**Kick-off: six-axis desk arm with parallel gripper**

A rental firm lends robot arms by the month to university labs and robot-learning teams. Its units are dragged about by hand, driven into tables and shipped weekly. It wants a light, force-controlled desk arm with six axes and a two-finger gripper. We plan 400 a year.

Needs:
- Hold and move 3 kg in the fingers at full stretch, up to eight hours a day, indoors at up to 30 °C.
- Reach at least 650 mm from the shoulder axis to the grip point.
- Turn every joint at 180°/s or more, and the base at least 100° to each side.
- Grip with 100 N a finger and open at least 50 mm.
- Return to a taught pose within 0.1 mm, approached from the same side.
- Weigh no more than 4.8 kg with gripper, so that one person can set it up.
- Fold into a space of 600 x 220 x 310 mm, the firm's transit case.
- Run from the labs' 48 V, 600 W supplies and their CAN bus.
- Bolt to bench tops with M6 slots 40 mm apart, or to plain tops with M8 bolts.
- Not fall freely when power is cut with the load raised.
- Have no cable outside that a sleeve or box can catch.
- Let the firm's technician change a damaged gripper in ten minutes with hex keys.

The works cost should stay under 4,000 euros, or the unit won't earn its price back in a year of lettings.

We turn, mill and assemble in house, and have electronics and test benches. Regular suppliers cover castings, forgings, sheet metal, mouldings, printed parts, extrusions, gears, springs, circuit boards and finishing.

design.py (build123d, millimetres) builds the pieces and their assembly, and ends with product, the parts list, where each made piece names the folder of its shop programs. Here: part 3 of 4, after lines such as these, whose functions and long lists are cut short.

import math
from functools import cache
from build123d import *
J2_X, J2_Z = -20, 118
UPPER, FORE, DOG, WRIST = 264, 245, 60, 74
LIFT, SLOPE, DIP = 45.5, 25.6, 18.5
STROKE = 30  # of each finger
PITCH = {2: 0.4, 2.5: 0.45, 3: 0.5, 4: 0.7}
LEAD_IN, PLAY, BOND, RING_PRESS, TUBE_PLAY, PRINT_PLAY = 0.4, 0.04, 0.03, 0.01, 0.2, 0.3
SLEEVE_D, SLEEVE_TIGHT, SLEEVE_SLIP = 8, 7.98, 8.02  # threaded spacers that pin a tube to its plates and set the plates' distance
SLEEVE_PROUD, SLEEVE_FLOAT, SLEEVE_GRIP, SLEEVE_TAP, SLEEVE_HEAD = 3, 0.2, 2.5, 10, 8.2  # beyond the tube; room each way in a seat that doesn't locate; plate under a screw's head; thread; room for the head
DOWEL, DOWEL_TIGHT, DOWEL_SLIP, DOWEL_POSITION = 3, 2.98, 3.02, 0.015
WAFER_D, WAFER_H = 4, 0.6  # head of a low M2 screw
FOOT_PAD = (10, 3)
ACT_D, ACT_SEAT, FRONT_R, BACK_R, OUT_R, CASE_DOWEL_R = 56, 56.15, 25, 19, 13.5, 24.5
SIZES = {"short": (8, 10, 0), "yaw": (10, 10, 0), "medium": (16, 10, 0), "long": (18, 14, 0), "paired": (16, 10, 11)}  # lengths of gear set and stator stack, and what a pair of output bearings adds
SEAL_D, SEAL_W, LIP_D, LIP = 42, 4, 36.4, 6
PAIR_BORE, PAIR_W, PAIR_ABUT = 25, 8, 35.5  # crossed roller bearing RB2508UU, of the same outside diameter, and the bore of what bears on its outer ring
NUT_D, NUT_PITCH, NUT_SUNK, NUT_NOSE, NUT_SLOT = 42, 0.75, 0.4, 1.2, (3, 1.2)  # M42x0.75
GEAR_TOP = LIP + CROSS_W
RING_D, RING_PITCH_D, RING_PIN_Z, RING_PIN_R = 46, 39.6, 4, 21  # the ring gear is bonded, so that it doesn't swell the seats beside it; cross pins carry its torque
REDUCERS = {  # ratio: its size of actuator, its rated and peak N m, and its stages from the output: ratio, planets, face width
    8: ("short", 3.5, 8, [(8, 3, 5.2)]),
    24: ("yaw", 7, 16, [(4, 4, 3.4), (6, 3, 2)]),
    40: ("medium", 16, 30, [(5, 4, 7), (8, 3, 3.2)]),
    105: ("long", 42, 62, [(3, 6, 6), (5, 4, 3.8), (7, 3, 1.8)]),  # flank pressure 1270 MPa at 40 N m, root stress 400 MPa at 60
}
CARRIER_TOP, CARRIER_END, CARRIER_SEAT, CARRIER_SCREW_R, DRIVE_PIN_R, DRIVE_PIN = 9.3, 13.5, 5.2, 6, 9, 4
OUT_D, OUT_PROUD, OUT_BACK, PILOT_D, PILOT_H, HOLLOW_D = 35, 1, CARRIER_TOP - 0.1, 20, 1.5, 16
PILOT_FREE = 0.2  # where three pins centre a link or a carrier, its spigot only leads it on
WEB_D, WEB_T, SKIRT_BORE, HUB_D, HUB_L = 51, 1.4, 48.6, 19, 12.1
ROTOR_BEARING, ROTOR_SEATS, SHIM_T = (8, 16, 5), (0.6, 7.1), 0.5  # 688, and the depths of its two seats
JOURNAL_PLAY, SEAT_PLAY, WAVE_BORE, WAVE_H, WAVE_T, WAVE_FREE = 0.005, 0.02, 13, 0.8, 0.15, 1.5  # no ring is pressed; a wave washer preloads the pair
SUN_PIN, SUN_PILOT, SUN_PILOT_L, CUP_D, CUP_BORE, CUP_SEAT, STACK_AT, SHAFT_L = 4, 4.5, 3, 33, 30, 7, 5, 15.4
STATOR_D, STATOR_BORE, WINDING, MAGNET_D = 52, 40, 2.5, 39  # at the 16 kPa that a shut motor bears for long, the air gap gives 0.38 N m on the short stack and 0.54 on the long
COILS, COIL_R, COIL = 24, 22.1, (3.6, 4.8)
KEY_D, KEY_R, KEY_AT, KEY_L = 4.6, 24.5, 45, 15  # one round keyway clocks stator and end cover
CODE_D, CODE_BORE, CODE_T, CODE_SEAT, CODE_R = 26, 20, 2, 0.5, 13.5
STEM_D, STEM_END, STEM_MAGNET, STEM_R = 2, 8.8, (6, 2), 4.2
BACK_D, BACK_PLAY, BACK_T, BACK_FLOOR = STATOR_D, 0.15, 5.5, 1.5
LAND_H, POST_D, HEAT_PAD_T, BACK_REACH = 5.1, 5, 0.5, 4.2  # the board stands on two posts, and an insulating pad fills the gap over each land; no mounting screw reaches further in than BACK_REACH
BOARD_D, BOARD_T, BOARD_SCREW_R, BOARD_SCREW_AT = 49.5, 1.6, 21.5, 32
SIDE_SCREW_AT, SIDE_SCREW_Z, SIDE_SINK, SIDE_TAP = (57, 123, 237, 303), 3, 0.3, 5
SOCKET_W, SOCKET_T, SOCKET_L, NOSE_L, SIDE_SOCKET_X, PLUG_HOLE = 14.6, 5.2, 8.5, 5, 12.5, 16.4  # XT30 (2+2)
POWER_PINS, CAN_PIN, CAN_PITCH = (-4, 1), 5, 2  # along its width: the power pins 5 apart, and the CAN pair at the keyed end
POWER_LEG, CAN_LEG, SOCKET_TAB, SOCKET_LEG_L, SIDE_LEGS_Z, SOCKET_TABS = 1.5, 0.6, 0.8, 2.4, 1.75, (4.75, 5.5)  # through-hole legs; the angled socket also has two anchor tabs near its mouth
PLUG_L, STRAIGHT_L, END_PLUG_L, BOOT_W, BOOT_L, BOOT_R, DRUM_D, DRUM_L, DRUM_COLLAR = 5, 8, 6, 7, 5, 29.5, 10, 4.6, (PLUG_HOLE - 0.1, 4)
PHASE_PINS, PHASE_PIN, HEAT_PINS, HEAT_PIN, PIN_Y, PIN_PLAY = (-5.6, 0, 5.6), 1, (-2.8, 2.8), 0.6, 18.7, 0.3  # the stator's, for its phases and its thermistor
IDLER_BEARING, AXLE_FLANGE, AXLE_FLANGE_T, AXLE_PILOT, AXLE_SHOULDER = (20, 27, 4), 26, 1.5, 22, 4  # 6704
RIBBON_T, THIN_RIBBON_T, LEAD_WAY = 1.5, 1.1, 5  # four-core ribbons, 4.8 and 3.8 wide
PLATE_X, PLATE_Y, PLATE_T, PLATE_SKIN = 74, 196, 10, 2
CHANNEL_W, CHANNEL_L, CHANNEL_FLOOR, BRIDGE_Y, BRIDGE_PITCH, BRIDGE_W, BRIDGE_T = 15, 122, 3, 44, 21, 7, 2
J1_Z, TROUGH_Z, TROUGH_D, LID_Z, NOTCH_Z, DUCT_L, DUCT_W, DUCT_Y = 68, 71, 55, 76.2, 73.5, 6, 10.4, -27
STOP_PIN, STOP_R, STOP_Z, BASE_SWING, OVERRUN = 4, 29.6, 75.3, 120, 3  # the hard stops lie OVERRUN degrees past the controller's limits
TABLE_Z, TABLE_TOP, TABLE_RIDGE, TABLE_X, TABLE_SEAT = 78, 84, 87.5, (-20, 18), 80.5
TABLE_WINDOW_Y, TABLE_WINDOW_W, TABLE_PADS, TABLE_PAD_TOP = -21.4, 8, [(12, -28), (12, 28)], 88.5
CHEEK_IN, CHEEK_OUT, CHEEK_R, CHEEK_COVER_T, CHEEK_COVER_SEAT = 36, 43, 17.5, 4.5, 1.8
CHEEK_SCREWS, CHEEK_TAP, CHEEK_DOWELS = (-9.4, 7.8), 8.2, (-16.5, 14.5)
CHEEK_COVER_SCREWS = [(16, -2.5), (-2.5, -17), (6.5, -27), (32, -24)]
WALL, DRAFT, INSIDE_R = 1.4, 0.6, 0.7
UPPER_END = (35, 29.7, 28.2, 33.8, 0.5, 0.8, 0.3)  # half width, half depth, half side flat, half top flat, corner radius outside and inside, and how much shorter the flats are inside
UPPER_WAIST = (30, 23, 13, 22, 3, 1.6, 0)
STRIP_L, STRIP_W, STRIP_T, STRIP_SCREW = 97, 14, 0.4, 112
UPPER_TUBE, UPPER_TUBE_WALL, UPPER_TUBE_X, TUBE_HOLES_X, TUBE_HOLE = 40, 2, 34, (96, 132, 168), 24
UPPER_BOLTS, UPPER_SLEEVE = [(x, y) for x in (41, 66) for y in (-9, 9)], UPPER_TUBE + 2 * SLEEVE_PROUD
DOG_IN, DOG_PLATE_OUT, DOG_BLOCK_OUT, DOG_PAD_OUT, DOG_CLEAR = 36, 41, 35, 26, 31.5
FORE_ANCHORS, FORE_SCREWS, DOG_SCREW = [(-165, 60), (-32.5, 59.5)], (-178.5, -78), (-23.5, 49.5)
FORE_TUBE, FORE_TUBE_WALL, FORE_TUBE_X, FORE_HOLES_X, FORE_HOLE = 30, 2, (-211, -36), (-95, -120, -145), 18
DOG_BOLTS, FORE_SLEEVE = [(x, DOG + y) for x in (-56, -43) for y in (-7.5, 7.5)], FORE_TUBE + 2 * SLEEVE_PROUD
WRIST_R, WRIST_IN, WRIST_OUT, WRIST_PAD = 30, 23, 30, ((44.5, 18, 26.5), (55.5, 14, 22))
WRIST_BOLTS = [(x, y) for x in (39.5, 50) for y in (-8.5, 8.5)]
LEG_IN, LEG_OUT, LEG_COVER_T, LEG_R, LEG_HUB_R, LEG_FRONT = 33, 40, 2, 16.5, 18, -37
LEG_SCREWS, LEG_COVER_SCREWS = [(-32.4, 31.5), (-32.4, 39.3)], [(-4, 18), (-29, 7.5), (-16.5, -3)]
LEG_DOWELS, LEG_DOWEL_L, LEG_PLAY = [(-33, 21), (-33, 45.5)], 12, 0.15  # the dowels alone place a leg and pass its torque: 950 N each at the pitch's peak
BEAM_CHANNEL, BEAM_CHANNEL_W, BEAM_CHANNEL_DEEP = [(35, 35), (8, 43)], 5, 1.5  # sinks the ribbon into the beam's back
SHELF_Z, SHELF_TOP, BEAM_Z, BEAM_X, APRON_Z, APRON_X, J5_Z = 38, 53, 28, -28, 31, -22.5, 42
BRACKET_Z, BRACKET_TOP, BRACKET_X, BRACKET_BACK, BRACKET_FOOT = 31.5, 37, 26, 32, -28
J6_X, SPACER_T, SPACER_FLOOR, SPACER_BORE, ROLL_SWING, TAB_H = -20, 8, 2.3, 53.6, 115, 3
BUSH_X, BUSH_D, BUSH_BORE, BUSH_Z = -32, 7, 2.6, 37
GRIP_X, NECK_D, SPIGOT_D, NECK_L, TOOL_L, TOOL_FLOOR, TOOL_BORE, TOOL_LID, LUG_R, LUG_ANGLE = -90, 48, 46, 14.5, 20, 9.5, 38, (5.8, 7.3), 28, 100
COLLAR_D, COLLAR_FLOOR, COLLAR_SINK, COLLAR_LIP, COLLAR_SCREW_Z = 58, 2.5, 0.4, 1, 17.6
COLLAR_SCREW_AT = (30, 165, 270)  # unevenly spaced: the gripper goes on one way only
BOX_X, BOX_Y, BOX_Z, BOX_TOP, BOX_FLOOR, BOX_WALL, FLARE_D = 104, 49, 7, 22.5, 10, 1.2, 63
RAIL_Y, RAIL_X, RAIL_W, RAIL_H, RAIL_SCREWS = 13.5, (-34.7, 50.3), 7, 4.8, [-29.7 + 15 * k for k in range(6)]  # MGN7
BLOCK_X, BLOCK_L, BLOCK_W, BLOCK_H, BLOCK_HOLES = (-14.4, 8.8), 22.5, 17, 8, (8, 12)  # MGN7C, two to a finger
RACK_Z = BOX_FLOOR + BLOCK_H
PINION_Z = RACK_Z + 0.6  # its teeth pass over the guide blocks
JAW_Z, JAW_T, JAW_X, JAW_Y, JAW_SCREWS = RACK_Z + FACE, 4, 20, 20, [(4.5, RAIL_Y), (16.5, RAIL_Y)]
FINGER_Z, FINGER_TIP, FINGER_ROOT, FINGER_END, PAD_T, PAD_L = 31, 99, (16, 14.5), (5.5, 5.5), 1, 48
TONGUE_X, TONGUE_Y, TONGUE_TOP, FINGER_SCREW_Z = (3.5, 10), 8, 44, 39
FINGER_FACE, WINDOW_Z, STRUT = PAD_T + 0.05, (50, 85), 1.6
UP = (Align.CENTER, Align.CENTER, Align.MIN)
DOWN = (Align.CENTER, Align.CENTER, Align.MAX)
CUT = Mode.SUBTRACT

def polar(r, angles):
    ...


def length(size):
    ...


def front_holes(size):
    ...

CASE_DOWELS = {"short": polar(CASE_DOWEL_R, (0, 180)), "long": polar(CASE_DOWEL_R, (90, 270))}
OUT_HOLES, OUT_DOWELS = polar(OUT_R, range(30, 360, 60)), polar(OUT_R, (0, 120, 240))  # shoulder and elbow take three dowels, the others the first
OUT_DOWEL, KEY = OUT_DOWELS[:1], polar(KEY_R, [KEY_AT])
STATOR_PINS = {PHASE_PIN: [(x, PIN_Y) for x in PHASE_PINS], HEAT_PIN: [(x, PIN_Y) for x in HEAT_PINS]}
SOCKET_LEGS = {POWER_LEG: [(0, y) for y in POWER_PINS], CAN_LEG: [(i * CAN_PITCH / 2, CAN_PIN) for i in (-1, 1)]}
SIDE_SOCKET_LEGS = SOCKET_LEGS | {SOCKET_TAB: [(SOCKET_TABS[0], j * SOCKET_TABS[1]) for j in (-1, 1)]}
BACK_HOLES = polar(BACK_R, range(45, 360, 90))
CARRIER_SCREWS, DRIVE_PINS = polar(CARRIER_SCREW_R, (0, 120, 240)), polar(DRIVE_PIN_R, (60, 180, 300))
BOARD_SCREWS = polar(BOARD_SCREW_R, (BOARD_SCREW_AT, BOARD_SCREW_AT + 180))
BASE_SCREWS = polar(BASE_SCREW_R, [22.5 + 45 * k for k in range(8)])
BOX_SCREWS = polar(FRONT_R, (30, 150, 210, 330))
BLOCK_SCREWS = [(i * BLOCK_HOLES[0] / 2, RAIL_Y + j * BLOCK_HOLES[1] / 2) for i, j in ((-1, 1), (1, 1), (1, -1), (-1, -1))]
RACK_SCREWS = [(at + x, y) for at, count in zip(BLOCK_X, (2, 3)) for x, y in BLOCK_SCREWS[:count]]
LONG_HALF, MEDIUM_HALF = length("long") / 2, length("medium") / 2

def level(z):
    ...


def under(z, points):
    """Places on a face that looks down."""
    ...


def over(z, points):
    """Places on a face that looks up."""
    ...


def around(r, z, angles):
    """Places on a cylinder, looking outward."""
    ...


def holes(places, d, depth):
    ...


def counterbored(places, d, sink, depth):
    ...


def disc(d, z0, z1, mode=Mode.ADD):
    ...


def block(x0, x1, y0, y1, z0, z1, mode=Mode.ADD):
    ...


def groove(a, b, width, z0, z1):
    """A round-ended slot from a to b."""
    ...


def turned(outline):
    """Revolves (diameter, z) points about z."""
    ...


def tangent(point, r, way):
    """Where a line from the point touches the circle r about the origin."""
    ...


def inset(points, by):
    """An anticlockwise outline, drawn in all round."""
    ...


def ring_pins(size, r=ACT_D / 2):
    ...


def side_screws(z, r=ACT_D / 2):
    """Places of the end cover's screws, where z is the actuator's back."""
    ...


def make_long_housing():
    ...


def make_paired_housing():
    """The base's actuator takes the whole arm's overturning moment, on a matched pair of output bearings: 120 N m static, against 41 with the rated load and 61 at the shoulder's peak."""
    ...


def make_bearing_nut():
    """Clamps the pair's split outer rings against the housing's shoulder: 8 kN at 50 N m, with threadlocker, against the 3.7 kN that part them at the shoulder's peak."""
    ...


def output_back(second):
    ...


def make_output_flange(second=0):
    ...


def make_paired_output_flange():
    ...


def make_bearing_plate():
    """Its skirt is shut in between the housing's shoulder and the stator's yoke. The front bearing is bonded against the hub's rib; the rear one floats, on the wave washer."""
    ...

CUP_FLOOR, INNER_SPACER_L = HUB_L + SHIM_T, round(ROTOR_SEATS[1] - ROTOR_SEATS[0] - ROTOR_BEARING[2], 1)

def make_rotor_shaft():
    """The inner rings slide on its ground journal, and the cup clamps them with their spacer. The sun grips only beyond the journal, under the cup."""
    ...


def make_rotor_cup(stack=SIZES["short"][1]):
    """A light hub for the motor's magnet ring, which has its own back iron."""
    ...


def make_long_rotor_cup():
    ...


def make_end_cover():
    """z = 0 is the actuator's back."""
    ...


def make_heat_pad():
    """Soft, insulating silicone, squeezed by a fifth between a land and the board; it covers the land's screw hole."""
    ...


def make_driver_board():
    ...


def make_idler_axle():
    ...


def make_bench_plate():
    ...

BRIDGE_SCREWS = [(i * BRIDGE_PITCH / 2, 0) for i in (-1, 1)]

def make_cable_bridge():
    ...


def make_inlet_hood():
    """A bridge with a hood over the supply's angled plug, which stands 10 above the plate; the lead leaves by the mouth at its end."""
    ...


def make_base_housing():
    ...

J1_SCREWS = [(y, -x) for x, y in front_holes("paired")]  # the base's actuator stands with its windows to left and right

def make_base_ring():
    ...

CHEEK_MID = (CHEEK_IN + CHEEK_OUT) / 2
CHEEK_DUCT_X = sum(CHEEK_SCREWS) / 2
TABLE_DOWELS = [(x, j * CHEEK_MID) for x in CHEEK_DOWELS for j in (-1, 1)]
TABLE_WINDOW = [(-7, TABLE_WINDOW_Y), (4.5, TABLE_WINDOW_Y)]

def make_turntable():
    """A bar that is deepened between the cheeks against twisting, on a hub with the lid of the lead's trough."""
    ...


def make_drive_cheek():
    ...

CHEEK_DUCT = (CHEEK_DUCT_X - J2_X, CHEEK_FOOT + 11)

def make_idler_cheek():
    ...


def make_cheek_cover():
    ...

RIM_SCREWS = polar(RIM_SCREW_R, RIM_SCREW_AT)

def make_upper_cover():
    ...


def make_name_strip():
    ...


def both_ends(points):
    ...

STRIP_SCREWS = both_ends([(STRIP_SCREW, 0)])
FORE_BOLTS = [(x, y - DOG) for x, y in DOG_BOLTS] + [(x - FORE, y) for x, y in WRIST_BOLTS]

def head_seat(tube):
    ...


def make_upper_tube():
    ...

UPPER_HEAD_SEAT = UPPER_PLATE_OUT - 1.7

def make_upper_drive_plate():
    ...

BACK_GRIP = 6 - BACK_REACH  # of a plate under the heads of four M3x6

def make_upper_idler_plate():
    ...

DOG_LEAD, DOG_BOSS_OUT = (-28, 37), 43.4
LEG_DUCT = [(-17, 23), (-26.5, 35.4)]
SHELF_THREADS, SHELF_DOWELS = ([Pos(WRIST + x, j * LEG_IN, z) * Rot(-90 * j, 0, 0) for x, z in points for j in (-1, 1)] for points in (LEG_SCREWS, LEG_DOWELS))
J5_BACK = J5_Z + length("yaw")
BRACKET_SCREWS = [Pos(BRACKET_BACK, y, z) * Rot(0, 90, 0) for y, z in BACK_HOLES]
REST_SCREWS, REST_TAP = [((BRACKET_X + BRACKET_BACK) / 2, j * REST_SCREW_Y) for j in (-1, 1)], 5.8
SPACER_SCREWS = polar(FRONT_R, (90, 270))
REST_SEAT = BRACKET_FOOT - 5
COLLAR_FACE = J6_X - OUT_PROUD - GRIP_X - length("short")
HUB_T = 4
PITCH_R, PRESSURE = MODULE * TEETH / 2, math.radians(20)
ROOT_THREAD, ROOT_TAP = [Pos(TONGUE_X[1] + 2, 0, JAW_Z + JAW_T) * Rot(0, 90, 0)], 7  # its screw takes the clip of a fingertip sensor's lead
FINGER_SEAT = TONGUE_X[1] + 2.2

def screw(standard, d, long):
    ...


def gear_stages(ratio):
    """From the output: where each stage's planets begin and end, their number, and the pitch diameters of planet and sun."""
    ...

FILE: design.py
def reducer_sun(ratio):
    """z = 0 is the end of the gear set."""
    top, foot, _, _, d = list(gear_stages(ratio))[-1]
    high, pilot, tight, bore, end = top - foot + 0.15, SUN_PILOT - 0.01, SUN_PIN + 0.03, STEM_D + 0.4, 0.1 - SHAFT_L
    with BuildPart() as part:
        turned([(bore, high), (d - 0.2, high), (d - 0.2, 0), (pilot, 0), (pilot, 0.7 - SUN_PILOT_L), (tight, 0.3 - SUN_PILOT_L), (tight, end + 0.3), (tight - 0.4, end), (bore, end)])
    return part.part


PIN_END, SOCKET_DEEP = 2.8, 3


def stator(stack):
    """Wound teeth in a yoke, with a key, and a bar that carries the pointed pins of its phases and its thermistor."""
    bar, tip = -stack - WINDING - 0.8, STACK_AT + GEAR_TOP - 28 - stack + PIN_END
    with BuildPart() as part:
        disc(STATOR_D - PLAY, -stack, 0)
        with PolarLocations(COIL_R, COILS):
            with Locations((0, 0, -stack / 2)):
                Box(*COIL, stack + 2 * WINDING)
        disc(STATOR_BORE, -stack, 0, CUT)
        with Locations(*over(-stack, KEY)):
            Cylinder(KEY_D / 2 - 0.05, 2.5, align=UP)
        block(PHASE_PINS[0] - 1.2, PHASE_PINS[-1] + 1.2, PIN_Y - 1.2, COIL_R, bar, bar + 1)
        for d, points in STATOR_PINS.items():
            with Locations(*over(tip + 0.6, points)):
                Cylinder(d / 2, bar - tip, align=UP)
                Cone(0.1, d / 2, 0.6, align=DOWN)
    return part.part


def motor_socket():
    """Under the board, whose holes lead the stator's pins into it; z = 0 is the board's underside."""
    with BuildPart() as part:
        block(PHASE_PINS[0] - 1.4, PHASE_PINS[-1] + 1.4, PIN_Y - 1.4, PIN_Y + 1.4, -SOCKET_DEEP, 0)
        for d, points in STATOR_PINS.items():
            holes(over(0, points), d, SOCKET_DEEP)
    return part.part


def keyed(by):
    """The section of a 2+2 connector, drawn in all round: two corners are cut off."""
    x, y, c = SOCKET_T / 2, SOCKET_W / 2, 1.4
    with BuildSketch() as sketch:
        Polygon(*inset([(-x, -y), (x, -y), (x, y - c), (x - c, y), (c - x, y), (-x, y - c)], by), align=None)
    return sketch.sketch


def socket(angled):
    """A keyed shell, open toward +z, on through-hole legs."""
    shell, mouth = keyed(0), keyed(0.6)
    with BuildPart() as part:
        extrude(shell, SOCKET_L)
        for d, points in (SIDE_SOCKET_LEGS if angled else SOCKET_LEGS).items():
            with Locations(*([Pos(SOCKET_T / 2, v, SIDE_LEGS_Z + u) * Rot(0, 90, 0) for u, v in points] if angled else under(0, points))):
                Cylinder(d / 2, SOCKET_LEG_L, align=UP)
        extrude(Pos(0, 0, SOCKET_L) * mouth, -NOSE_L, mode=CUT)
    return part.part


def plug(long):
    """z = 0 is the socket's mouth."""
    body, nose = keyed(0), keyed(0.58)
    with BuildPart() as part:
        extrude(body, long)
        extrude(nose, -NOSE_L)
    return part.part


def angled_plug():
    """Its moulded boot leads the cable off along +x."""
    body = plug(PLUG_L)
    with BuildPart() as part:
        block(-SOCKET_T / 2, SOCKET_T / 2, -BOOT_W / 2, BOOT_W / 2, PLUG_L, PLUG_L + BOOT_L)
        chamfer(part.edges().filter_by(Axis.Y).group_by(Axis.Z)[-1].sort_by(Axis.X)[0], 2.8)
        add(body)
    return part.part

def drum_plug():
    """Its moulded boot is round, and the ribbon leaves it by a tangent. The boot's collar lies in the idler axle's bore, which takes the ribbon's pull off the socket."""
    body, (collar, long) = plug(PLUG_L), DRUM_COLLAR
    with BuildPart() as part:
        disc(collar, PLUG_L - long, PLUG_L)
        chamfer(part.edges().filter_by(GeomType.CIRCLE).sort_by(Axis.Z)[0], 0.3)
        add(body)
        disc(DRUM_D, PLUG_L, PLUG_L + DRUM_L)
    return part.part


def foot_pad():
    d, high = FOOT_PAD
    with BuildPart() as part:
        turned([(0, 0), (d, 0), (0.84 * d, -high), (0, -high)])
    return part.part


def window_grommet():
    """Closes the turntable's window round the ribbon, once its plug has passed."""
    (x0, y), (x1, _) = TABLE_WINDOW
    with BuildPart() as part:
        with BuildSketch(level(TABLE_Z)):
            with Locations(((x0 + x1) / 2, y)):
                SlotCenterToCenter(x1 - x0, TABLE_WINDOW_W - PLAY)
        extrude(amount=TABLE_SEAT - TABLE_Z)
        groove((x0 + 3.5, y), (x1 - 6, y), 4.6, TABLE_Z, TABLE_SEAT)
    return part.part


INLET_H, INLET_Y = PLATE_T - CHANNEL_FLOOR, (-10.4, 6)


def inlet():
    """Its tail lies under the bridge, and the supply's plug goes in from above."""
    with BuildPart() as part:
        block(-7.3, 7.3, *INLET_Y, 0, INLET_H)
        for j in (-1, 1):  # ribs on both sides of the bridge
            block(-6, 6, *sorted((j * (BRIDGE_W / 2 + 0.2), j * (BRIDGE_W / 2 + 1.2))), INLET_H, INLET_H + 1)
        block(-6.2, 6.2, INLET_Y[0] + 0.7, INLET_Y[0] + 5.3, 1, INLET_H, CUT)
        with Locations(*over(1, [(x, INLET_Y[0] + 3) for x in POWER_PINS])):
            Cylinder(1, 5, align=UP)
    return part.part


def guide_rail():
    with BuildPart() as part:
        block(*RAIL_X, RAIL_Y - RAIL_W / 2, RAIL_Y + RAIL_W / 2, BOX_FLOOR, BOX_FLOOR + RAIL_H)
        for j in (-1, 1):
            block(*RAIL_X, RAIL_Y + j * RAIL_W / 2 - 0.5, RAIL_Y + j * RAIL_W / 2 + 0.5, BOX_FLOOR + 2.6, BOX_FLOOR + 3.8, CUT)
        counterbored(over(BOX_FLOOR + RAIL_H, [(x, RAIL_Y) for x in RAIL_SCREWS]), 2, 2.3, RAIL_H)
    return part.part


def guide_block():
    x = (-BLOCK_L / 2, BLOCK_L / 2)
    with BuildPart() as part:
        block(*x, RAIL_Y - BLOCK_W / 2, RAIL_Y + BLOCK_W / 2, BOX_FLOOR + 1.5, RACK_Z)
        chamfer(part.edges().filter_by(Axis.Z), 1)
        block(*x, RAIL_Y - RAIL_W / 2 - 0.02, RAIL_Y + RAIL_W / 2 + 0.02, BOX_FLOOR, BOX_FLOOR + RAIL_H + 0.02, CUT)
        for j in (-1, 1):
            block(*x, RAIL_Y + j * RAIL_W / 2 - 0.48, RAIL_Y + j * RAIL_W / 2 + 0.48, BOX_FLOOR + 2.62, BOX_FLOOR + 3.78)
        holes(over(RACK_Z, BLOCK_SCREWS), 2, 3)
    return part.part


# ================================================================ where everything stands, and the order in which it goes together
SHOULDER = Pos(J2_X, 0, J2_Z)
UPPER_ARM = SHOULDER * Rot(0, -LIFT, 0)
FOREARM = UPPER_ARM * Pos(UPPER, 0, 0) * Rot(0, LIFT + SLOPE, 0)
FOREARM_END = FOREARM * Pos(-FORE, 0, DOG)
YOKE = FOREARM_END * Rot(0, -SLOPE - DIP, 0)
CROSSING = YOKE * Pos(-WRIST, 0, 0)
LEFT, RIGHT, FLIP, HALF_TURN = Rot(90, 0, 0), Rot(-90, 0, 0), Rot(180, 0, 0), Rot(0, 0, 180)
ROLL = CROSSING * Pos(J6_X, 0, 0) * Rot(0, -90, 0)
TOOL = ROLL * Pos(0, 0, OUT_PROUD)
HAND = ROLL * Pos(0, 0, J6_X - GRIP_X) * Rot(0, 0, 90)
MOTORS = {  # size, ratio, place of its front face, body of its case, body of its output, rated and peak N m, degrees a second
    "base": ("paired", 40, Pos(0, 0, J1_Z) * Rot(0, 0, -90), "base", "turret", 9, 27, 216),
    "shoulder": ("long", 105, UPPER_ARM * RIGHT * Pos(0, 0, LONG_HALF), "upper arm", "turret", 41, 60, 216),  # 0.43 N m at the motor, through gears that pass 91%
    "elbow": ("long", 105, UPPER_ARM * Pos(UPPER, 0, 0) * LEFT * HALF_TURN * Pos(0, 0, LONG_HALF), "upper arm", "forearm", 41, 60, 216),
    "pitch": ("medium", 40, FOREARM_END * LEFT * Pos(0, 0, MEDIUM_HALF), "forearm", "yoke", 15, 27, 216),  # 0.4 N m at the motor, through gears that pass 94%
    "yaw": ("yaw", 24, CROSSING * Pos(0, 0, J5_Z) * FLIP, "yoke", "roll bracket", 6.3, 14, 360),  # 0.28 N m at the motor
    "roll": ("short", 8, ROLL, "roll bracket", "hand", 3, 7, 720),
    "grip": ("short", 8, HAND, "hand", "pinion", 1.6, 3, 720),  # its board limits the current: 100 N a finger, 190 at peak
}
CAP, FLAT, BUTTON, WAFER = "ISO4762", "ISO10642", "ISO7380", "wafer"
SCREW_NAMES = {CAP: "Cap screw", FLAT: "Countersunk screw", BUTTON: "Button screw", WAFER: "Wafer screw"}
PLACES, SCREWS, BODIES, JOINS, DRIVES, GEARS, MOUTHS = {}, {}, {"base": []}, [], [], {}, {}


def point(place, *xyz):
    return [round(v, 3) for v in (place * Pos(*xyz)).position]


def way(place, *xyz):
    return [round(v, 5) for v in ((place * Pos(*(xyz or (0, 0, 1)))).position - place.position).normalized()]


def put(piece, place, body, *joins):
    """Adds a copy, with its (other copy, kind) joins, and gives its name."""
    PLACES.setdefault(piece, []).append(place)
    name = f"{piece}-{len(PLACES[piece])}"
    BODIES.setdefault(body, []).append(name)
    JOINS.extend([name, *join] for join in joins)
    return name


def step(names, place, sign=1, travel=70):
    """It comes in along the place's z."""
    return {"put": [names] if isinstance(names, str) else names, "from": way(place, 0, 0, sign), "travel": travel}


def screws(standard, d, long, frame, places, body, bright=False):
    name = f"{'Bright screw' if bright else SCREW_NAMES[standard]} M{d}x{long}"
    SCREWS[name] = (standard, d, long)
    by_way = {}
    for place in places:
        by_way.setdefault(tuple(way(frame * place)), (frame * place, []))[1].append(put(name, frame * place, body))
    return [step(names, place, 1, long + 20) for place, names in by_way.values()]


def group(name, steps, place=None, sign=1, travel=70):
    """Built aside, then brought in."""
    return [{"group": name, "steps": steps}, step("@" + name, place or Location(), sign, travel)]


def dowels(frame, points, z, body, into):
    """Hardened dowels, pressed in down to z."""
    return step([put("Dowel", frame * Pos(x, y, z), body, (into, "press")) for x, y in points], frame)


def stem_length(size):
    return round(length(size) - SIZES[size][2] - OUT_BACK - STEM_END)


def actuator(joint, output, sockets):
    """The steps that build one actuator. output: the place of its output flange; sockets: which of the board's three are fitted."""
    size, ratio, at, case, out, rated, peak, speed = MOTORS[joint]
    (gears, stack, second), rotor, long = SIZES[size], f"{joint} rotor", "Long " * (size == "long")
    name = lambda piece: (long + piece).capitalize()
    behind = Pos(0, 0, -second)
    web, back = at * behind * Pos(0, 0, -GEAR_TOP - gears), at * Pos(0, 0, -length(size))
    board_at = back * Pos(0, 0, BACK_T)
    housing = put("Roll housing" if joint == "roll" else f"{size.capitalize()} housing", at, case)
    flange = put("Paired output flange" if second else "Output flange", output, out)
    bearing, depths = ("Base bearing", (PAIR_W, 0)) if second else ("Output bearing", (0,))
    rollers = [[put(f"{bearing} outer ring", at * Pos(0, 0, -z), case, (housing, "press")), put(f"{bearing} inner ring", output * Pos(0, 0, -z), out)] for z in depths]
    retainer = put("Bearing nut", at, case) if second else put("Output seal", at, case, (housing, "press"))
    gear_ring = put(f"Reducer {ratio} {'short ' * bool(second)}ring", at, case, (housing, "glue"))
    carrier = put(f"Reducer {ratio} carrier", output * behind, out, (flange, "press"))
    plate = put("Bearing plate", web, case, (housing, "press"))
    shaft = put("Rotor shaft", web, rotor)
    sun = put(f"Reducer {ratio} sun", web, rotor, (shaft, "press"))
    bearings = [[put("Rotor bearing outer ring", p, case), put("Rotor bearing inner ring", p, rotor)] for p in (web * Pos(0, 0, -z - ROTOR_BEARING[2]) for z in ROTOR_SEATS)]
    JOINS.append([bearings[0][0], plate, "glue"])
    between = [put("Rotor spacer", web * Pos(0, 0, -ROTOR_SEATS[1]), rotor), put("Wave washer", web * Pos(0, 0, -ROTOR_SEATS[1]), case)]
    cup = put(name("rotor cup"), web, rotor, (shaft, "press"))
    magnets = put(name("magnet ring"), web * Pos(0, 0, -STACK_AT), rotor, (cup, "glue"))
    coils = put(name("stator"), web * Pos(0, 0, -STACK_AT), case, (housing, "glue"))
    stem_end = output * Pos(0, 0, STEM_END - length(size))
    stem = put(f"Encoder stem {stem_length(size)}", stem_end, out, (carrier, "glue"))
    cover, board = put("End cover", back, case), put("Driver board", board_at, case)
    pads = [put("Heat pad", back * Pos(0, 0, LAND_H + HEAT_PAD_T * k) * Rot(180 * k, 0, a), case, (cover, "glue")) for k in (0, 1) for a in (0, 180)]
    fitted = [put("Motor socket", board_at, case, (board, "solder"))]
    for side in sockets:
        foot = board_at * FLIP if side == "back" else board_at * FLIP * Rot(0, 0, 180 * (side == "-x")) * Pos(SIDE_SOCKET_X, 0, SOCKET_T / 2) * Rot(0, 90, 0)
        fitted.append(put("Back socket" if side == "back" else "Side socket", foot, case, (board, "solder")))
        MOUTHS[joint, side] = fitted[-1], foot * Pos(0, 0, SOCKET_L)
    steps = [
        step(housing, at), *(step(rings, at, 1 if second else -1) for rings in rollers), step(retainer, at), step(flange, at),
        dowels(output, OUT_DOWELS if long else OUT_DOWEL, OUT_PROUD - 4.5, out, flange), step([gear_ring, carrier], at, -1),
        *(step(put("Ring pin", at * place, case, (housing, "press")), at * place) for place in ring_pins(size, RING_PIN_R)),
        *screws(CAP, 3, 8, output * behind, over(-CARRIER_SEAT, CARRIER_SCREWS), out), step(stem, at, -1),
        *group(rotor, [step(plate, at), step(bearings[0], at), *group(f"{joint} shaft", [step(shaft, at), step(sun, at)], at),
                       step(between, at, -1), step(bearings[1], at, -1), step(put("Rotor shim", web * Pos(0, 0, -HUB_L), rotor), at, -1), step(cup, at, -1), step(magnets, at, -1),
                       step(put("Rotor code ring", web * Pos(0, 0, -STACK_AT - stack - CODE_SEAT), rotor, (cup, "glue")), at, -1)], at, -1),
        step(put("Output code magnet", stem_end, out, (stem, "glue")), at, -1), step(coils, at, -1),
        *group(f"{joint} back", [step(cover, at), step(pads, at), *group(f"{joint} board", [step(board, at), step(fitted, at, -1)], at),
                                 *screws(WAFER, 2, 5, back, over(BACK_T + BOARD_T, BOARD_SCREWS), case)], at, -1),
        *screws(FLAT, 2, 6, back, side_screws(0, ACT_D / 2 - SIDE_SINK), case)]
    if long or joint == "grip":
        steps.append(dowels(at, CASE_DOWELS[size], -5, case, housing))
    DRIVES.append({"joint": joint, "by": [coils, magnets], "rated": rated, "peak": peak, "speed": speed, "brake": False})
    GEARS[joint] = [sun, carrier]
    return steps


def plug_in(joint, side, piece, cramped=False):
    """A plug is a tight fit in its socket; the piece that is fitted over it next keeps it there. Where it is cramped, it comes from the actuator's back."""
    socket_copy, mouth = MOUTHS[joint, side]
    name = put(piece, mouth, MOTORS[joint][3], (socket_copy, "press"))
    if cramped:
        return {"put": [name], "path": [[(NOSE_L + 0.5) * v for v in way(mouth)], [40 * v for v in way(mouth, -1, 0, 0)]]}
    return step(name, mouth)


def tube(piece, frame, body, long, points):
    """A tube with its spacers pressed in."""
    name = put(piece, frame, body)
    return [step(name, frame), step([put(f"Spacer {long}", frame * Pos(x, y, -long / 2), body, (name, "press")) for x, y in points], frame)]


def spacer_screws(frame, size, points, body):
    return screws(BUTTON, 4, 10, frame, over(head_seat(size), points), body)


def idler_plate(piece, place, axle_at, body, outer_body):
    """A plate with its hollow axle pressed in from inside."""
    plate, at = put(piece, place, body), axle_at * Pos(0, 0, AXLE_SHOULDER)
    axle = put("Idler axle", axle_at, body, (plate, "press"))
    return [step(plate, axle_at), step(axle, axle_at, -1), step([put("Idler bearing inner ring", at, body, (axle, "press")), put("Idler bearing outer ring", at, outer_body)], at)]


def build_upper_arm():
    body, side = "upper arm", UPPER_ARM * LEFT
    ends = {"shoulder": (UPPER_ARM * RIGHT, SHOULDER * RIGHT), "elbow": (UPPER_ARM * Pos(UPPER, 0, 0) * LEFT * HALF_TURN, FOREARM * LEFT)}
    steps = tube("Upper tube", side, body, UPPER_SLEEVE, both_ends(UPPER_BOLTS))
    for joint, (drive, output) in ends.items():
        idle = drive * FLIP
        steps += [*group(f"{joint} drive", [step(put("Upper drive plate", drive, body), drive), *group(f"{joint} actuator", actuator(joint, output * Pos(0, 0, LONG_HALF), ("back", "+x")), drive, -1),
                                            *screws(BUTTON, 3, 6, drive, over(UPPER_HEAD_SEAT, front_holes("long")), body)], drive, 1, 90),
                  *spacer_screws(drive, UPPER_TUBE, UPPER_BOLTS, body), plug_in(joint, "+x", "Angled plug", True),
                  *group(f"{joint} idler plate", idler_plate("Upper idler plate", idle, idle * Pos(0, 0, LONG_HALF), body, MOTORS[joint][4]), idle),
                  *screws(BUTTON, 3, 6, idle, over(LONG_HALF + BACK_GRIP, BACK_HOLES), body), *spacer_screws(idle, UPPER_TUBE, UPPER_BOLTS, body)]
    for at in (side, UPPER_ARM * RIGHT):
        cover = put("Upper cover", at, body)
        steps += [step(cover, at), *screws(WAFER, 2, 4, at, over(UPPER_END[0] - WAFER_H, both_ends(RIM_SCREWS)), body),
                  *screws(CAP, 2, 5, at, over(UPPER_TUBE / 2 + WALL, STRIP_SCREWS), body),
                  step(put("Name strip", at * Pos(UPPER / 2, 0, UPPER_WAIST[0] - STRIP_T), body, (cover, "glue")), at)]
    left, right = SHOULDER * LEFT, SHOULDER * RIGHT
    return steps + [step(put("Drive cheek", left, "turret"), right), *screws(FLAT, 3, 16, right, over(CHEEK_OUT, OUT_HOLES), "turret"), step(put("Idler cheek", left, "turret"), left)]


def bridge(side, piece="Cable bridge"):
    at = Pos(0, side * BRIDGE_Y, PLATE_T)
    return [step(put(piece, at, "base"), at, 1, 30), *screws(FLAT, 2.5, 10, at, over(BRIDGE_T, BRIDGE_SCREWS), "base")]


def build_base():
    """The shoulder's lead goes in before the actuator: its angled plug drops through the turntable's window, the ring's hatch and the empty housing, and its ribbon is laid in the duct.
    The bench plate goes on last, so that a straight driver reaches the cheeks' screws from below."""
    world, body, left = Location(), "base", SHOULDER * LEFT
    table = put("Turntable", world, "turret")
    turntable = [step(table, world), step(put("Stop pin", Pos(0, STOP_R, STOP_Z), "turret", (table, "press")), world, -1), dowels(world, TABLE_DOWELS, TABLE_TOP - 4, "turret", table),
                 step([put("Rest pad", Pos(x, y, TABLE_PAD_TOP - FOOT_PAD[1]) * FLIP, "turret", (table, "glue")) for x, y in TABLE_PADS], world)]
    feet = under(TABLE_Z + 3, [(x, j * CHEEK_MID) for x in CHEEK_SCREWS for j in (-1, 1)])
    steps = [step(put("Base ring", world, body), world), step(put("Base housing", world, body), world, -1), *screws(BUTTON, 2.5, 12, world, over(NOTCH_Z, BASE_SCREWS), body),
             *group("base actuator", actuator("base", Pos(0, 0, J1_Z), ("+x", "-x")), world, -1),
             *screws(FLAT, 3, 8, world, over(TROUGH_Z, J1_SCREWS), body), plug_in("base", "+x", "Angled plug"), plug_in("base", "-x", "Straight plug"),
             *group("turntable", turntable), *screws(CAP, 3, 16, world, over(TABLE_SEAT, OUT_HOLES), "turret"), step(put("Window grommet", world, "turret", (table, "glue")), world),
             *group("upper arm", build_upper_arm()), *screws(CAP, 4, 10, world, feet, "turret"), plug_in("shoulder", "back", "Drum plug"),
             step(put("Cheek cover", left, "turret"), left), *screws(CAP, 2, 5, left, over(CHEEK_OUT + CHEEK_COVER_SEAT, CHEEK_COVER_SCREWS), "turret"),
             *group("bench plate", [step(put("Bench plate", world, body), world), *bridge(-1)], world, -1), *screws(CAP, 2.5, 10, world, under(3, BASE_SCREWS), body)]
    return group("base", steps) + [step(put("Base inlet", Pos(0, BRIDGE_Y, CHANNEL_FLOOR) * HALF_TURN, body), world, 1, 30), *bridge(1, "Inlet hood")]


def build_forearm():
    body, left, right, end, end_right = "forearm", FOREARM * LEFT, FOREARM * RIGHT, FOREARM_END * LEFT, FOREARM_END * RIGHT
    bare, spacers = tube("Forearm tube", left * Pos(0, DOG, 0), body, FORE_SLEEVE, FORE_BOLTS)
    steps = [step(put("Drive dog-leg", left, body), left), *screws(FLAT, 3, 14, left, over(DOG_PLATE_OUT, OUT_HOLES), body),
             *group("forearm tube", [bare, step(put("Elbow cover", left, body), FOREARM * Rot(0, 90, 0)), spacers], right), *spacer_screws(left, FORE_TUBE, DOG_BOLTS, body),
             step(put("Idler dog-leg", left, body), right), *spacer_screws(right, FORE_TUBE, [(x, -y) for x, y in DOG_BOLTS], body), plug_in("elbow", "back", "Drum plug"),
             *group("pitch drive", [step(put("Wrist drive plate", end, body), end), *group("pitch actuator", actuator("pitch", YOKE * LEFT * Pos(0, 0, MEDIUM_HALF), ("back", "+x")), end, -1),
                                    *screws(FLAT, 3, 8, end, over(WRIST_OUT, front_holes("medium")), body, True)], end, 1, 90),
             *spacer_screws(end, FORE_TUBE, WRIST_BOLTS, body), plug_in("pitch", "+x", "Angled plug", True),
             *group("wrist idler plate", idler_plate("Wrist idler plate", end, end_right * Pos(0, 0, MEDIUM_HALF), body, "yoke"), end_right),
             *screws(BUTTON, 3, 6, end_right, over(MEDIUM_HALF + BACK_GRIP, BACK_HOLES), body, True), *spacer_screws(end_right, FORE_TUBE, WRIST_BOLTS, body)]
    for piece, sign, on in (("Left forearm cover", 1, over), ("Right forearm cover", -1, under)):
        steps += [step(put(piece, left, body), left, sign),
                  *screws(CAP, 2, 5, left, on(sign * (FORE_TUBE / 2 + WALL), [(x, DOG) for x in FORE_SCREWS]) + on(sign * (DOG_BLOCK_OUT + WALL), [DOG_SCREW]), body)]
    return steps


def build_wrist():
    body, left, right, at = "yoke", YOKE * LEFT, YOKE * RIGHT, CROSSING
    leg, cover, shelf = put("Drive leg", left, body), put("Yaw cover", at, body), put("Yoke shelf", at, body)
    roll = [*actuator("roll", ROLL, ("+x", "-x")), step(put("Roll spacer", ROLL, "roll bracket"), ROLL), *screws(FLAT, 3, 8, ROLL, over(SPACER_FLOOR, SPACER_SCREWS), "roll bracket"),
            plug_in("roll", "+x", "Angled plug"), plug_in("roll", "-x", "Angled plug")]
    pins = [[put("Leg dowel", side * Pos(x, sign * y, LEG_IN - LEG_DOWEL_L / 2), body, (shelf, "press")) for x, y in LEG_DOWELS] for side, sign in ((left, 1), (right, -1))]
    JOINS.extend([pin_copy, leg, "press"] for pin_copy in pins[0])
    yaw = [step(shelf, at), step(pins[0], left), step(pins[1], right), step(put("Cable bush", at * Pos(BUSH_X, 0, 0), body, (shelf, "glue")), at), *group("yaw actuator", actuator("yaw", MOTORS["yaw"][2], ("+x", "-x")), at),
           *screws(FLAT, 3, 8, at, under(SHELF_Z, front_holes("yaw")), body), plug_in("yaw", "+x", "Angled plug"), plug_in("yaw", "-x", "Angled plug"),
           step(cover, at), *screws(FLAT, 3, 6, at, over(J5_BACK + 2, BACK_HOLES), body), step(put("Yaw cap", at, body, (cover, "snap")), at),
           step(put("Roll bracket", at, "roll bracket"), at, -1), *screws(FLAT, 3, 14, at, under(BRACKET_Z, OUT_HOLES), "roll bracket"),
           *group("roll actuator", roll, ROLL, 1, 90), *screws(FLAT, 3, 10, at, BRACKET_SCREWS, "roll bracket"), step(put("Wrist rest", at, "roll bracket"), at, -1),
           *screws(CAP, 2.5, 10, at, under(REST_SEAT, REST_SCREWS), "roll bracket"), step(leg, left), *screws(FLAT, 3, 14, left, over(LEG_OUT, LEG_SCREWS), body)]
    return [*group("wrist", yaw, left, 1, 100), *screws(CAP, 3, 12, left, over(LEG_OUT - 4.5, OUT_HOLES), body), step(put("Leg lid", left * Pos(0, 0, LEG_OUT), body, (leg, "glue")), left),
            step(put("Idler leg", left, body), right), *screws(FLAT, 3, 14, left, under(-LEG_OUT, LEG_SCREWS), body), plug_in("pitch", "back", "Drum plug"),
            step(put("Leg cover", left * Pos(0, 0, -LEG_OUT), body), right), *screws(FLAT, 2, 6, left, under(-LEG_OUT - LEG_COVER_T, LEG_COVER_SCREWS), body)]


def build_gripper():
    """It is plugged in last, while it is held 50 off the tool flange on the lead's service loop; half a turn then coils the loop into the cup."""
    body, hub = "hand", put("Pinion hub", HAND, "pinion")
    steps = [*group("grip actuator", actuator("grip", HAND, ("back", "-x")), HAND), plug_in("grip", "-x", "End plug"), step(put("Gripper collar", TOOL, body), TOOL, -1),
             *screws(FLAT, 3, 6, TOOL, under(COLLAR_FACE - COLLAR_FLOOR + COLLAR_SINK, BACK_HOLES), body), step(hub, HAND), *screws(FLAT, 3, 8, HAND, over(OUT_PROUD + HUB_T, OUT_HOLES), "pinion"),
             step(put("Rail housing", HAND, body), HAND), *screws(FLAT, 3, 14, HAND, over(BOX_FLOOR, BOX_SCREWS), body)]
    sides = {"right finger": HAND, "left finger": HAND * HALF_TURN}
    for finger, at in sides.items():
        blocks = [put("Guide block", at * Pos(x, 0, 0), finger) for x in BLOCK_X]
        steps.append(step([put("Guide rail", at, body), *blocks], at))
        for slide, free in ((0, RAIL_SCREWS[:1] + RAIL_SCREWS[4:]), (STROKE, RAIL_SCREWS[1:3]), (-8, RAIL_SCREWS[3:4])):  # the blocks are slid off each screw's hole
            aside = {"aside": dict.fromkeys(blocks, [slide * v for v in way(at, 1, 0, 0)])} if slide else {}
            steps += [each | aside for each in screws(CAP, 2, 5, at, over(BOX_FLOOR + RAIL_H - 2.3, [(x, RAIL_Y) for x in free]), body)]
    steps.append(step(put("Pinion", HAND * Pos(0, 0, PINION_Z), "pinion", (hub, "press")), HAND))
    for finger, at in sides.items():
        steps += [step(put("Rack", at * Pos(0, 0, RACK_Z), finger), at), *screws(CAP, 2, 5, at, over(JAW_Z - 2.2, RACK_SCREWS), finger)]
    for finger, at in sides.items():
        tip = put("Finger", at, finger)
        pad_at = at * Location(Plane((FINGER_FACE, 0, FINGER_TIP), x_dir=(0, 1, 0), z_dir=(-1, 0, 0)))
        steps += [step(put("Finger carrier", at, finger), at), *screws(CAP, 3, 8, at, over(JAW_Z + JAW_T, JAW_SCREWS), finger), *screws(CAP, 3, 6, at, ROOT_THREAD, finger),
                  *group(finger, [step(tip, at), step(put("Finger pad", pad_at, finger, (tip, "glue")), pad_at)], at), *screws(BUTTON, 3, 8, at, [Pos(FINGER_SEAT, 0, FINGER_SCREW_Z) * Rot(0, 90, 0)], finger)]
    steps.append(plug_in("grip", "back", "Drum plug"))
    return [step(put("Tool flange", TOOL, body), TOOL), *screws(CAP, 3, 14, TOOL, over(TOOL_FLOOR, OUT_HOLES), body), *group("gripper", steps, TOOL, 1, 50),
            *screws(FLAT, 2.5, 10, TOOL, around(COLLAR_D / 2, COLLAR_SCREW_Z, COLLAR_SCREW_AT), body)]


def build():
    return build_base() + build_forearm() + build_wrist() + build_gripper()


def copies(piece, shape=None):
    shape = shape or screw(*SCREWS[piece])
    return [shape.moved(place) for place in PLACES[piece]]


def run(body, frame, *stops):
    """Points of a lead that one body holds: x, y, z and the way it heads there."""
    return [[body, point(frame, *stop[:3]), way(frame, *stop[3:])] for stop in stops]


def spiral(bodies, frame, z, radii, angles):
    """Points of a ribbon that lies on edge about the frame's z, as a clock spring does; each of the two bodies holds half of them."""
    count = 2 * math.ceil(abs(angles[1] - angles[0]) / 90)
    grow, sweep = radii[1] - radii[0], math.radians(angles[1] - angles[0])
    points = []
    for k in range(count + 1):
        r, ((c, s),) = radii[0] + grow * k / count, polar(1, [angles[0] + (angles[1] - angles[0]) * k / count])
        points += run(bodies[2 * k > count], frame, (r * c, r * s, z, grow * c - r * sweep * s, grow * s + r * sweep * c, 0))
    return points


def idler_loop(joint, frame, z, lead, way_round, thick):
    """From the drum of the plug on an actuator's back, a turn and three quarters out to the tangent that leads to the point lead."""
    x, y = tangent(lead, IDLER_BEARING[1] / 2 - 1.1, way_round)
    end = math.degrees(math.atan2(y, x))
    return spiral(MOTORS[joint][3:5], frame, z, ((DRUM_D + thick) / 2, math.hypot(x, y)), (end + way_round * 630, end))


def boot(joint, side):
    """Where a lead leaves an angled plug."""
    return run(MOTORS[joint][3], MOUTHS[joint, side][1], (SOCKET_T / 2, 0, BOOT_R - SIDE_SOCKET_X - SOCKET_L, 1, 0, 0))


def back_along(points):
    return [[body, at, [-v for v in heading]] for body, at, heading in points[::-1]]

def leads():
    world, turret, upper, fore, yoke = Location(), SHOULDER * LEFT, UPPER_ARM * LEFT, FOREARM * LEFT, YOKE * LEFT
    trough, long_loop, medium_loop, duct_x = TROUGH_Z + 2.6, LONG_HALF + 10.6, MEDIUM_HALF + 10.4, CHEEK_DUCT[0]
    supply = run("base", world, (0, BRIDGE_Y - INLET_Y[1], 6, 0, -1, 0), (0, SIDE_SOCKET_X + SOCKET_L + STRAIGHT_L, 6, 0, -1, 0))
    # Three turns in the base ring's trough take up 330 degrees between wound tight and lying loose, for 246 between the stops.
    to_shoulder = (boot("base", "+x") + run("base", world, (0, -BOOT_R, 30, 0, 0, 1), (-2.5, -BOOT_R, 66.5, -0.1, 0, 1), (4.5, -26.3, trough, 1, 0.3, 0))
                   + spiral(("base", "turret"), world, trough, (26.3, 17.3), (-50, 940))
                   + run("turret", world, (-4.6, -19.3, 76.6, 0.7, -0.4, 0.6), (CHEEK_DUCT_X, -25.5, 82.3, 0.05, -1, 0.35), (CHEEK_DUCT_X, -33.5, 83, 0, -1, 0.1), (CHEEK_DUCT_X, -39.8, 89, 0, -0.25, 1))
                   + run("turret", turret, (duct_x - 4.6, -20.3, long_loop, -0.85, 0.5, 0)) + back_along(idler_loop("shoulder", turret, long_loop, CHEEK_DUCT, -1, RIBBON_T)))
    # Each loop round a plug's drum takes up 350 degrees, for 180 of its joint.
    to_elbow = (boot("shoulder", "+x") + run("upper arm", upper, (BOOT_R, 0, 16, 0, 0, -1), (38, 0, 7, 1, 0, 0), (UPPER - 38, 0, -7, 1, 0, 0), (UPPER - BOOT_R, 0, -16, 0, 0, -1)) + back_along(boot("elbow", "+x")))
    to_pitch = (idler_loop("elbow", fore, -long_loop, DOG_LEAD, -1, RIBBON_T)
                + run("forearm", fore, (-25, 34.2, -40.4, -0.8, 0.62, 0.05), (-38, 48, -37.5, -0.8, 0.5, 0.35), (-62, 53.5, -28.6, -1, 0, 0.35), (-82, 54, -18.3, -1, 0.1, 0.3), (FORE_HOLES_X[0], 58, -13.5, -1, 0.2, 0.6),
                      (-112, DOG, -7, -1, 0, 0), (38 - FORE, DOG, -7, -1, 0, 0), (BOOT_R - FORE, DOG, -15.5, 0, 0, -1)) + back_along(boot("pitch", "+x")))
    # This ribbon crosses the yoke's beam in its channel, 2.7 clear of the forearm when the pitch is on its stop.
    channel = WRIST + BEAM_X - BEAM_CHANNEL_DEEP + THIN_RIBBON_T / 2 + 0.1
    to_yaw = (idler_loop("pitch", yoke, -medium_loop, LEG_DUCT[0], 1, THIN_RIBBON_T)
              + run("yoke", yoke, (-17, 21, -medium_loop, -0.3, 0.95, 0), (-22, 29.6, -37.2, -0.6, 0.8, 0.1))
              + run("yoke", CROSSING, (channel, 31, 36.2, 0, -0.96, 0.28), (channel, 10, 42.4, 0, -0.96, 0.28), (42, 5.5, 43.2, -0.8, -0.6, 0.12), (36.5, 1.5, 44.5, -0.8, -0.35, 0.5), (31, 0, 55, 0, 0, 1)) + back_along(boot("yaw", "+x")))
    # This round lead alone lies between the roll actuator and its bracket; it spans 50 mm freely, and only bows as the wrist yaws.
    to_roll = (boot("yaw", "-x") + run("yoke", CROSSING, (BUSH_X, 0, SHELF_TOP + 3, 0, 0, -1), (BUSH_X, 0, BUSH_Z + 0.5, 0, 0, -1), (-24.1, 0, 29.6, 1, 0, 0)) + back_along(boot("roll", "+x")))
    # This ribbon is bonded flat under the roll actuator; its three turns in the roll spacer take up 340 degrees, for 236 between the stops. Beyond the hub 85 mm of it lie loose in the tool flange's cup.
    reel, flat, drum = 3.5, ACT_D / 2 + THIN_RIBBON_T / 2, COLLAR_FACE + BACK_T - SOCKET_L - PLUG_L - DRUM_L / 2
    to_grip = (boot("roll", "-x") + run("roll bracket", TOOL, (-flat, 0, -30, 0, 0, 1), (-flat, -2.4, 1, 0, 0, 1), (-25.9, 2.2, reel, 0.5, 0.85, 0.15))
               + spiral(("roll bracket", "hand"), TOOL, reel, (25.4, 18), (155, -860)) + run("hand", TOOL, (-17.2, -5.2, reel, 0.05, 1, 0), (-12, 0.3, reel, 1, 0, 0), (-7.5, 0, 8, 0, 0, 1), (-12, 1, 14, -0.8, 0.3, 0.5))
               + spiral(("hand", "hand"), TOOL, 16.5, (16.5, 13), (150, -50)) + run("hand", TOOL, (0.5, -9.5, 13.8, -0.95, 0.2, -0.25), (-4.3, -3.6, drum, -0.64, 0.77, 0)))
    ways = {RIBBON_T: [supply, to_shoulder, to_elbow, to_pitch], THIN_RIBBON_T: [to_yaw, to_grip], 2.5: [to_roll]}
    return [{"d": d, "finish": "black rubber", "through": through} for d, routes in ways.items() for through in routes]


GRAPHITE, WHITE = "#48494c anodised aluminium", "#e4e4e6 plastic"
ALU, STRONG, STEEL = "aluminium 6061-T6", "aluminium 7075-T6", "alloy steel 42CrMo4"
MADE = {  # material and finish: the pieces
    (ALU, GRAPHITE): ["Short housing", "Roll housing", "Yaw housing", "Medium housing", "Long housing", "Paired housing", "End cover", "Bench plate", "Cable bridge", "Base housing", "Base ring", "Upper drive plate", "Upper idler plate",
                      "Drive dog-leg", "Idler dog-leg", "Yoke shelf", "Leg lid", "Leg cover", "Cheek cover", "Roll spacer", "Tool flange", "Gripper collar", "Rail housing", "Upper tube", "Forearm tube"],
    (STRONG, GRAPHITE): ["Output flange", "Paired output flange", "Bearing nut", "Turntable", "Drive cheek", "Idler cheek", "Drive leg", "Idler leg", "Roll bracket", "Pinion hub", "Finger carrier", "Finger"],
    (ALU, "#dcdcde paint"): ["Wrist drive plate", "Wrist idler plate"],
    (ALU, "aluminium"): ["Bearing plate"],
    (STRONG, "aluminium"): ["Rotor cup", "Long rotor cup"],
    (STEEL, "steel"): ["Rotor shaft", "Pinion"],
    (STEEL, "blackened steel"): ["Idler axle", "Rack"],
    ("FR4", "green"): ["Driver board"],
    ("PC-ABS", "#48494c plastic"): ["Upper cover"],
    ("PC-ABS", WHITE): ["Left forearm cover", "Right forearm cover"],
    ("PA12", "#48494c plastic"): ["Yaw cover", "Yaw cap", "Wrist rest", "Inlet hood"],
    ("PA12", "#77787b plastic"): ["Elbow cover"],
    ("PC", "#18181a plastic"): ["Name strip"],
    ("rubber NBR", "black rubber"): ["Finger pad"],
    ("silicone", "#8f9ba8 plastic"): ["Heat pad"],  # a ceramic-filled gap filler, adhesive on both faces
}


def bought(name, finish, grams, **more):
    return {"bought": name, "finish": finish, "grams": grams, **more}


def threads(d, points, z0, z1):
    return [{"male": False, "d": d, "pitch": PITCH[d], "from": [x, y, z0], "to": [x, y, z1]} for x, y in points]


def made_pieces():
    pieces = {name: {"folder": name.lower().replace(" ", "_").replace("-", "_"), "material": material, "finish": finish} for (material, finish), names in MADE.items() for name in names}
    for name, male in (("Bearing nut", True), ("Paired housing", False)):
        pieces[name]["threads"] = [{"male": male, "d": NUT_D, "pitch": NUT_PITCH, "from": [0, 0, -NUT_SUNK], "to": [0, 0, NUT_NOSE - LIP]}]
    return pieces


def bought_pieces():
    pieces = {name: {"bought": f"{standard} M{d}x{long}", "finish": "zinc steel" if name.startswith("Bright") else "blackened steel"} for name, (standard, d, long) in SCREWS.items()}
    for name, (standard, d, long) in SCREWS.items():
        if standard == WAFER:
            pieces[name] = bought(f"low-head screw M{d}x{long}, head {WAFER_D} x {WAFER_H}, with nylon patch", "blackened steel", 0.15, threads=[{"male": True, "d": d, "pitch": PITCH[d], "from": [0, 0, 0], "to": [0, 0, -long]}])
    for ratio, grams in ((8, (27, 37, 1.9)), (24, (34, 47, 1.8)), (40, (54, 76, 1.7)), (105, (61, 105, 1.6))):
        _, rated, peak, stages = REDUCERS[ratio]
        name = f"planetary reducer gear set {ratio}:1 ({' x '.join(str(stage[0]) for stage in stages[::-1])}), case-hardened, 46 mm, {rated} N m rated, {peak} peak, 15 arcmin, drive pins {DRIVE_PIN} m6 to a position of {DOWEL_POSITION}"
        pieces |= {f"Reducer {ratio} ring": bought(name, "steel", grams[0]), f"Reducer {ratio} sun": bought(name, "steel", grams[2]),
                   f"Reducer {ratio} carrier": bought(name, "steel", grams[1], threads=threads(3, CARRIER_SCREWS, -CARRIER_TOP, -CARRIER_END))}
    pieces["Reducer 40 short ring"] = pieces["Reducer 40 ring"] | {"grams": 47}
    for long, stack, rating, grams in (("", 10, "0.42 N m rated, 1.0 peak, 9 A", (66, 26)), ("Long ", 14, "0.54 N m rated, 1.1 peak, 12 A", (88, 36))):
        name = f"frameless brushless motor {STATOR_D} x {stack}, 28 poles, 48 V, {rating}, with winding thermistor"
        pieces |= {(long + "stator").capitalize(): bought(name, "copper", grams[0]), (long + "magnet ring").capitalize(): bought(name, "nickel", grams[1])}
    cross, pair, idler = "crossed roller bearing CRBT305A 30 x 41 x 5", "sealed crossed roller bearing RB2508UU 25 x 41 x 8, of a matched pair", "sealed ball bearing 6704 20 x 27 x 4"
    guide, two_plus_two = "miniature linear guide MGN7C, two blocks on a rail of 85", "XT30 (2+2) power and CAN"
    return pieces | {
        "Output bearing outer ring": bought(cross, "steel", 11), "Output bearing inner ring": bought(cross, "steel", 9),
        "Base bearing outer ring": bought(pair, "steel", 30), "Base bearing inner ring": bought(pair, "steel", 20),
        "Idler bearing outer ring": bought(idler, "steel", 3.3), "Idler bearing inner ring": bought(idler, "steel", 2.6),
        "Rotor bearing outer ring": {"bought": "BEARING 688"}, "Rotor bearing inner ring": {"bought": "BEARING 688"},
        "Output seal": bought("shaft seal G 35 x 42 x 4", "black rubber", 2, material="rubber NBR"),
        **{name: bought(f"hardened dowel pin ISO 8734 {d} x {long}", "steel", round(0.0062 * d * d * long, 2)) for name, d, long in (("Dowel", DOWEL, 8), ("Ring pin", DOWEL, 6), ("Leg dowel", DOWEL, LEG_DOWEL_L), ("Stop pin", STOP_PIN, 10))},
        **{f"Encoder stem {n}": bought(f"ground pin {STEM_D} x {n}, non-magnetic stainless steel 316", "steel", round(0.025 * n, 1)) for n in sorted({stem_length(size) for size in SIZES})},
        "Output code magnet": bought("diametric encoder ring magnet 6 x 2 x 2, N42SH", "nickel", 0.38), "Rotor code ring": bought("14-pole axial encoder ring magnet 26 x 20 x 2, N38SH", "nickel", 3.2),
        "Back socket": bought(f"{two_plus_two} through-hole socket XT30PB, upright, 60 V 15 A", "white plastic", 1.4), "Side socket": bought(f"{two_plus_two} through-hole socket XT30PW, angled, 60 V 15 A", "white plastic", 1.4),
        "Motor socket": bought("five-way bottom-entry pin socket, 15 A", "black plastic", 0.4),
        "Straight plug": bought(f"{two_plus_two} plug, 60 V 15 A", "black plastic", 1.8), "Angled plug": bought(f"{two_plus_two} plug with an angled boot, 60 V 15 A", "black plastic", 1.9),
        "Drum plug": bought(f"{two_plus_two} plug with a round TPU boot, 60 V 15 A", "black plastic", 2.6), "End plug": bought(f"{two_plus_two} plug with a 120 ohm terminator", "white plastic", 1),
        "Base inlet": bought(f"{two_plus_two} inlet, angled, 15 A, 30 A peak", "black plastic", 3),
        **{f"Spacer {n}": bought(f"precision round standoff {SLEEVE_D} h7 x {n}, M4 at both ends, length within 0.02", "aluminium", round(0.106 * n, 1), material=ALU,
                                 threads=threads(4, [(0, 0)], 0, SLEEVE_TAP) + threads(4, [(0, 0)], n, n - SLEEVE_TAP)) for n in (FORE_SLEEVE, UPPER_SLEEVE)},
        "Rest pad": {"bought": "FOOT 10x3", "finish": "black rubber"}, "Window grommet": bought("slit oblong rubber cable grommet 19.5 x 8 x 2.5", "black rubber", 0.3, material="rubber NBR"),
        "Rotor spacer": bought(f"shim washer 8 x 10 x {INNER_SPACER_L}", "steel", 0.3),
        "Wave washer": bought(f"bearing preload wave washer 13 x 15.8 x {WAVE_T}, free height {WAVE_FREE}, 10 N at {WAVE_H}", "blackened steel", 0.08, material="spring steel", flexible=True),
        "Rotor shim": bought("shim washer 8 x 10 x 0.5", "steel", 0.1), "Cable bush": bought("slit rubber cable grommet bush 7 x 2.6 x 16", "black rubber", 0.7, material="rubber NBR"),
        "Guide rail": bought(guide, "steel", 18), "Guide block": bought(guide, "steel", 10, threads=threads(2, BLOCK_SCREWS, RACK_Z, RACK_Z - 3)),
    }


def dowel_pattern(face, register, centres):
    return {"general": "ISO 2768-mK", "datums": [face, register], "features": [{"at": [round(v, 3) for v in at], "size": "H7", "position": DOWEL_POSITION} for at in centres]}


def tolerances():
    """Dowels that share a joint's torque must all bear, so none has a slot: the holes of each pattern are reamed in one set-up on the mill, and their positions are measured."""
    face, spigot, (x, z), beside = LONG_HALF + OUT_PROUD, (PILOT_D - PILOT_FREE) / 2, LEG_DOWELS[0], BEAM_Z - 2
    output = lambda z: [(x, y, z) for x, y in OUT_DOWELS]
    drive = lambda second: [(x, y, output_back(second) + 2) for x, y in DRIVE_PINS]
    return {
        "Output flange": dowel_pattern([-OUT_R, 0, OUT_PROUD], [PILOT_D / 2, 0, 0], output(OUT_PROUD - 2) + drive(0)),
        "Paired output flange": dowel_pattern([-OUT_R, 0, OUT_PROUD], [PILOT_D / 2, 0, 0], drive(SIZES["paired"][2])),
        "Drive cheek": dowel_pattern([-OUT_R, 0, -face], [spigot, 0, 0.5 - face], output(-face - 2)),
        "Drive dog-leg": dowel_pattern([-OUT_R, 0, face], [spigot, 0, face - 0.5], output(face + 2)),
        "Drive leg": dowel_pattern([x, beside, LEG_IN], [x, z, LEG_IN + 2], [(*at, LEG_IN + 2) for at in LEG_DOWELS]),
        "Yoke shelf": dowel_pattern([WRIST + x, -LEG_IN, beside], [WRIST + x, 2 - LEG_IN, z], [point(place, 0, 0, -2) for place in SHELF_DOWELS[::2]]),
    }


def hinge(name, on, moves, place, axis, span=None):
    return {"name": name, "type": "hinge", "on": on, "moves": moves, "at": point(place, 0, 0, 0), "axis": way(place, *axis), **({"range": [round(v, 1) for v in span]} if span else {})}


GRIP_POINT = point(HAND, 0, 0, FINGER_TIP - PAD_L / 2)  # between the pads
FEED = math.pi * PITCH_R / 180  # mm of finger for a degree of pinion

if __name__ == "__main__":
    order = build()
    assembly = Compound(children=[
        *copies("Base ring", make_base_ring()),  # Base ring
        *copies("Paired housing", make_paired_housing()),  # Paired housing
        *copies("Paired output flange", make_paired_output_flange()),  # Paired output flange
        *copies("Bearing nut", make_bearing_nut()),  # Bearing nut
        *copies("Bearing plate", make_bearing_plate()),  # Bearing plate
        *copies("Rotor shaft", make_rotor_shaft()),  # Rotor shaft
        *copies("Rotor cup", make_rotor_cup()),  # Rotor cup
        *copies("Driver board", make_driver_board()),  # Driver board
        *copies("End cover", make_end_cover()),  # End cover
        *copies("Heat pad", make_heat_pad()),  # Heat pad
        *copies("Base housing", make_base_housing()),  # Base housing
        *copies("Bench plate", make_bench_plate()),  # Bench plate
        *copies("Cable bridge", make_cable_bridge()),  # Cable bridge
        *copies("Inlet hood", make_inlet_hood()),  # Inlet hood
        *copies("Turntable", make_turntable()),  # Turntable
        *copies("Upper tube", make_upper_tube()),  # Upper tube
        *copies("Upper idler plate", make_upper_idler_plate()),  # Upper idler plate
        *copies("Idler axle", make_idler_axle()),  # Idler axle
        *copies("Upper drive plate", make_upper_drive_plate()),  # Upper drive plate
        *copies("Long housing", make_long_housing()),  # Long housing
        *copies("Output flange", make_output_flange()),  # Output flange
        *copies("Long rotor cup", make_long_rotor_cup()),  # Long rotor cup
        *copies("Upper cover", make_upper_cover()),  # Upper cover
        *copies("Name strip", make_name_strip()),  # Name strip
        *copies("Drive cheek", make_drive_cheek()),  # Drive cheek
        *copies("Idler cheek", make_idler_cheek()),  # Idler cheek
        *copies("Cheek cover", make_cheek_cover()),  # Cheek cover
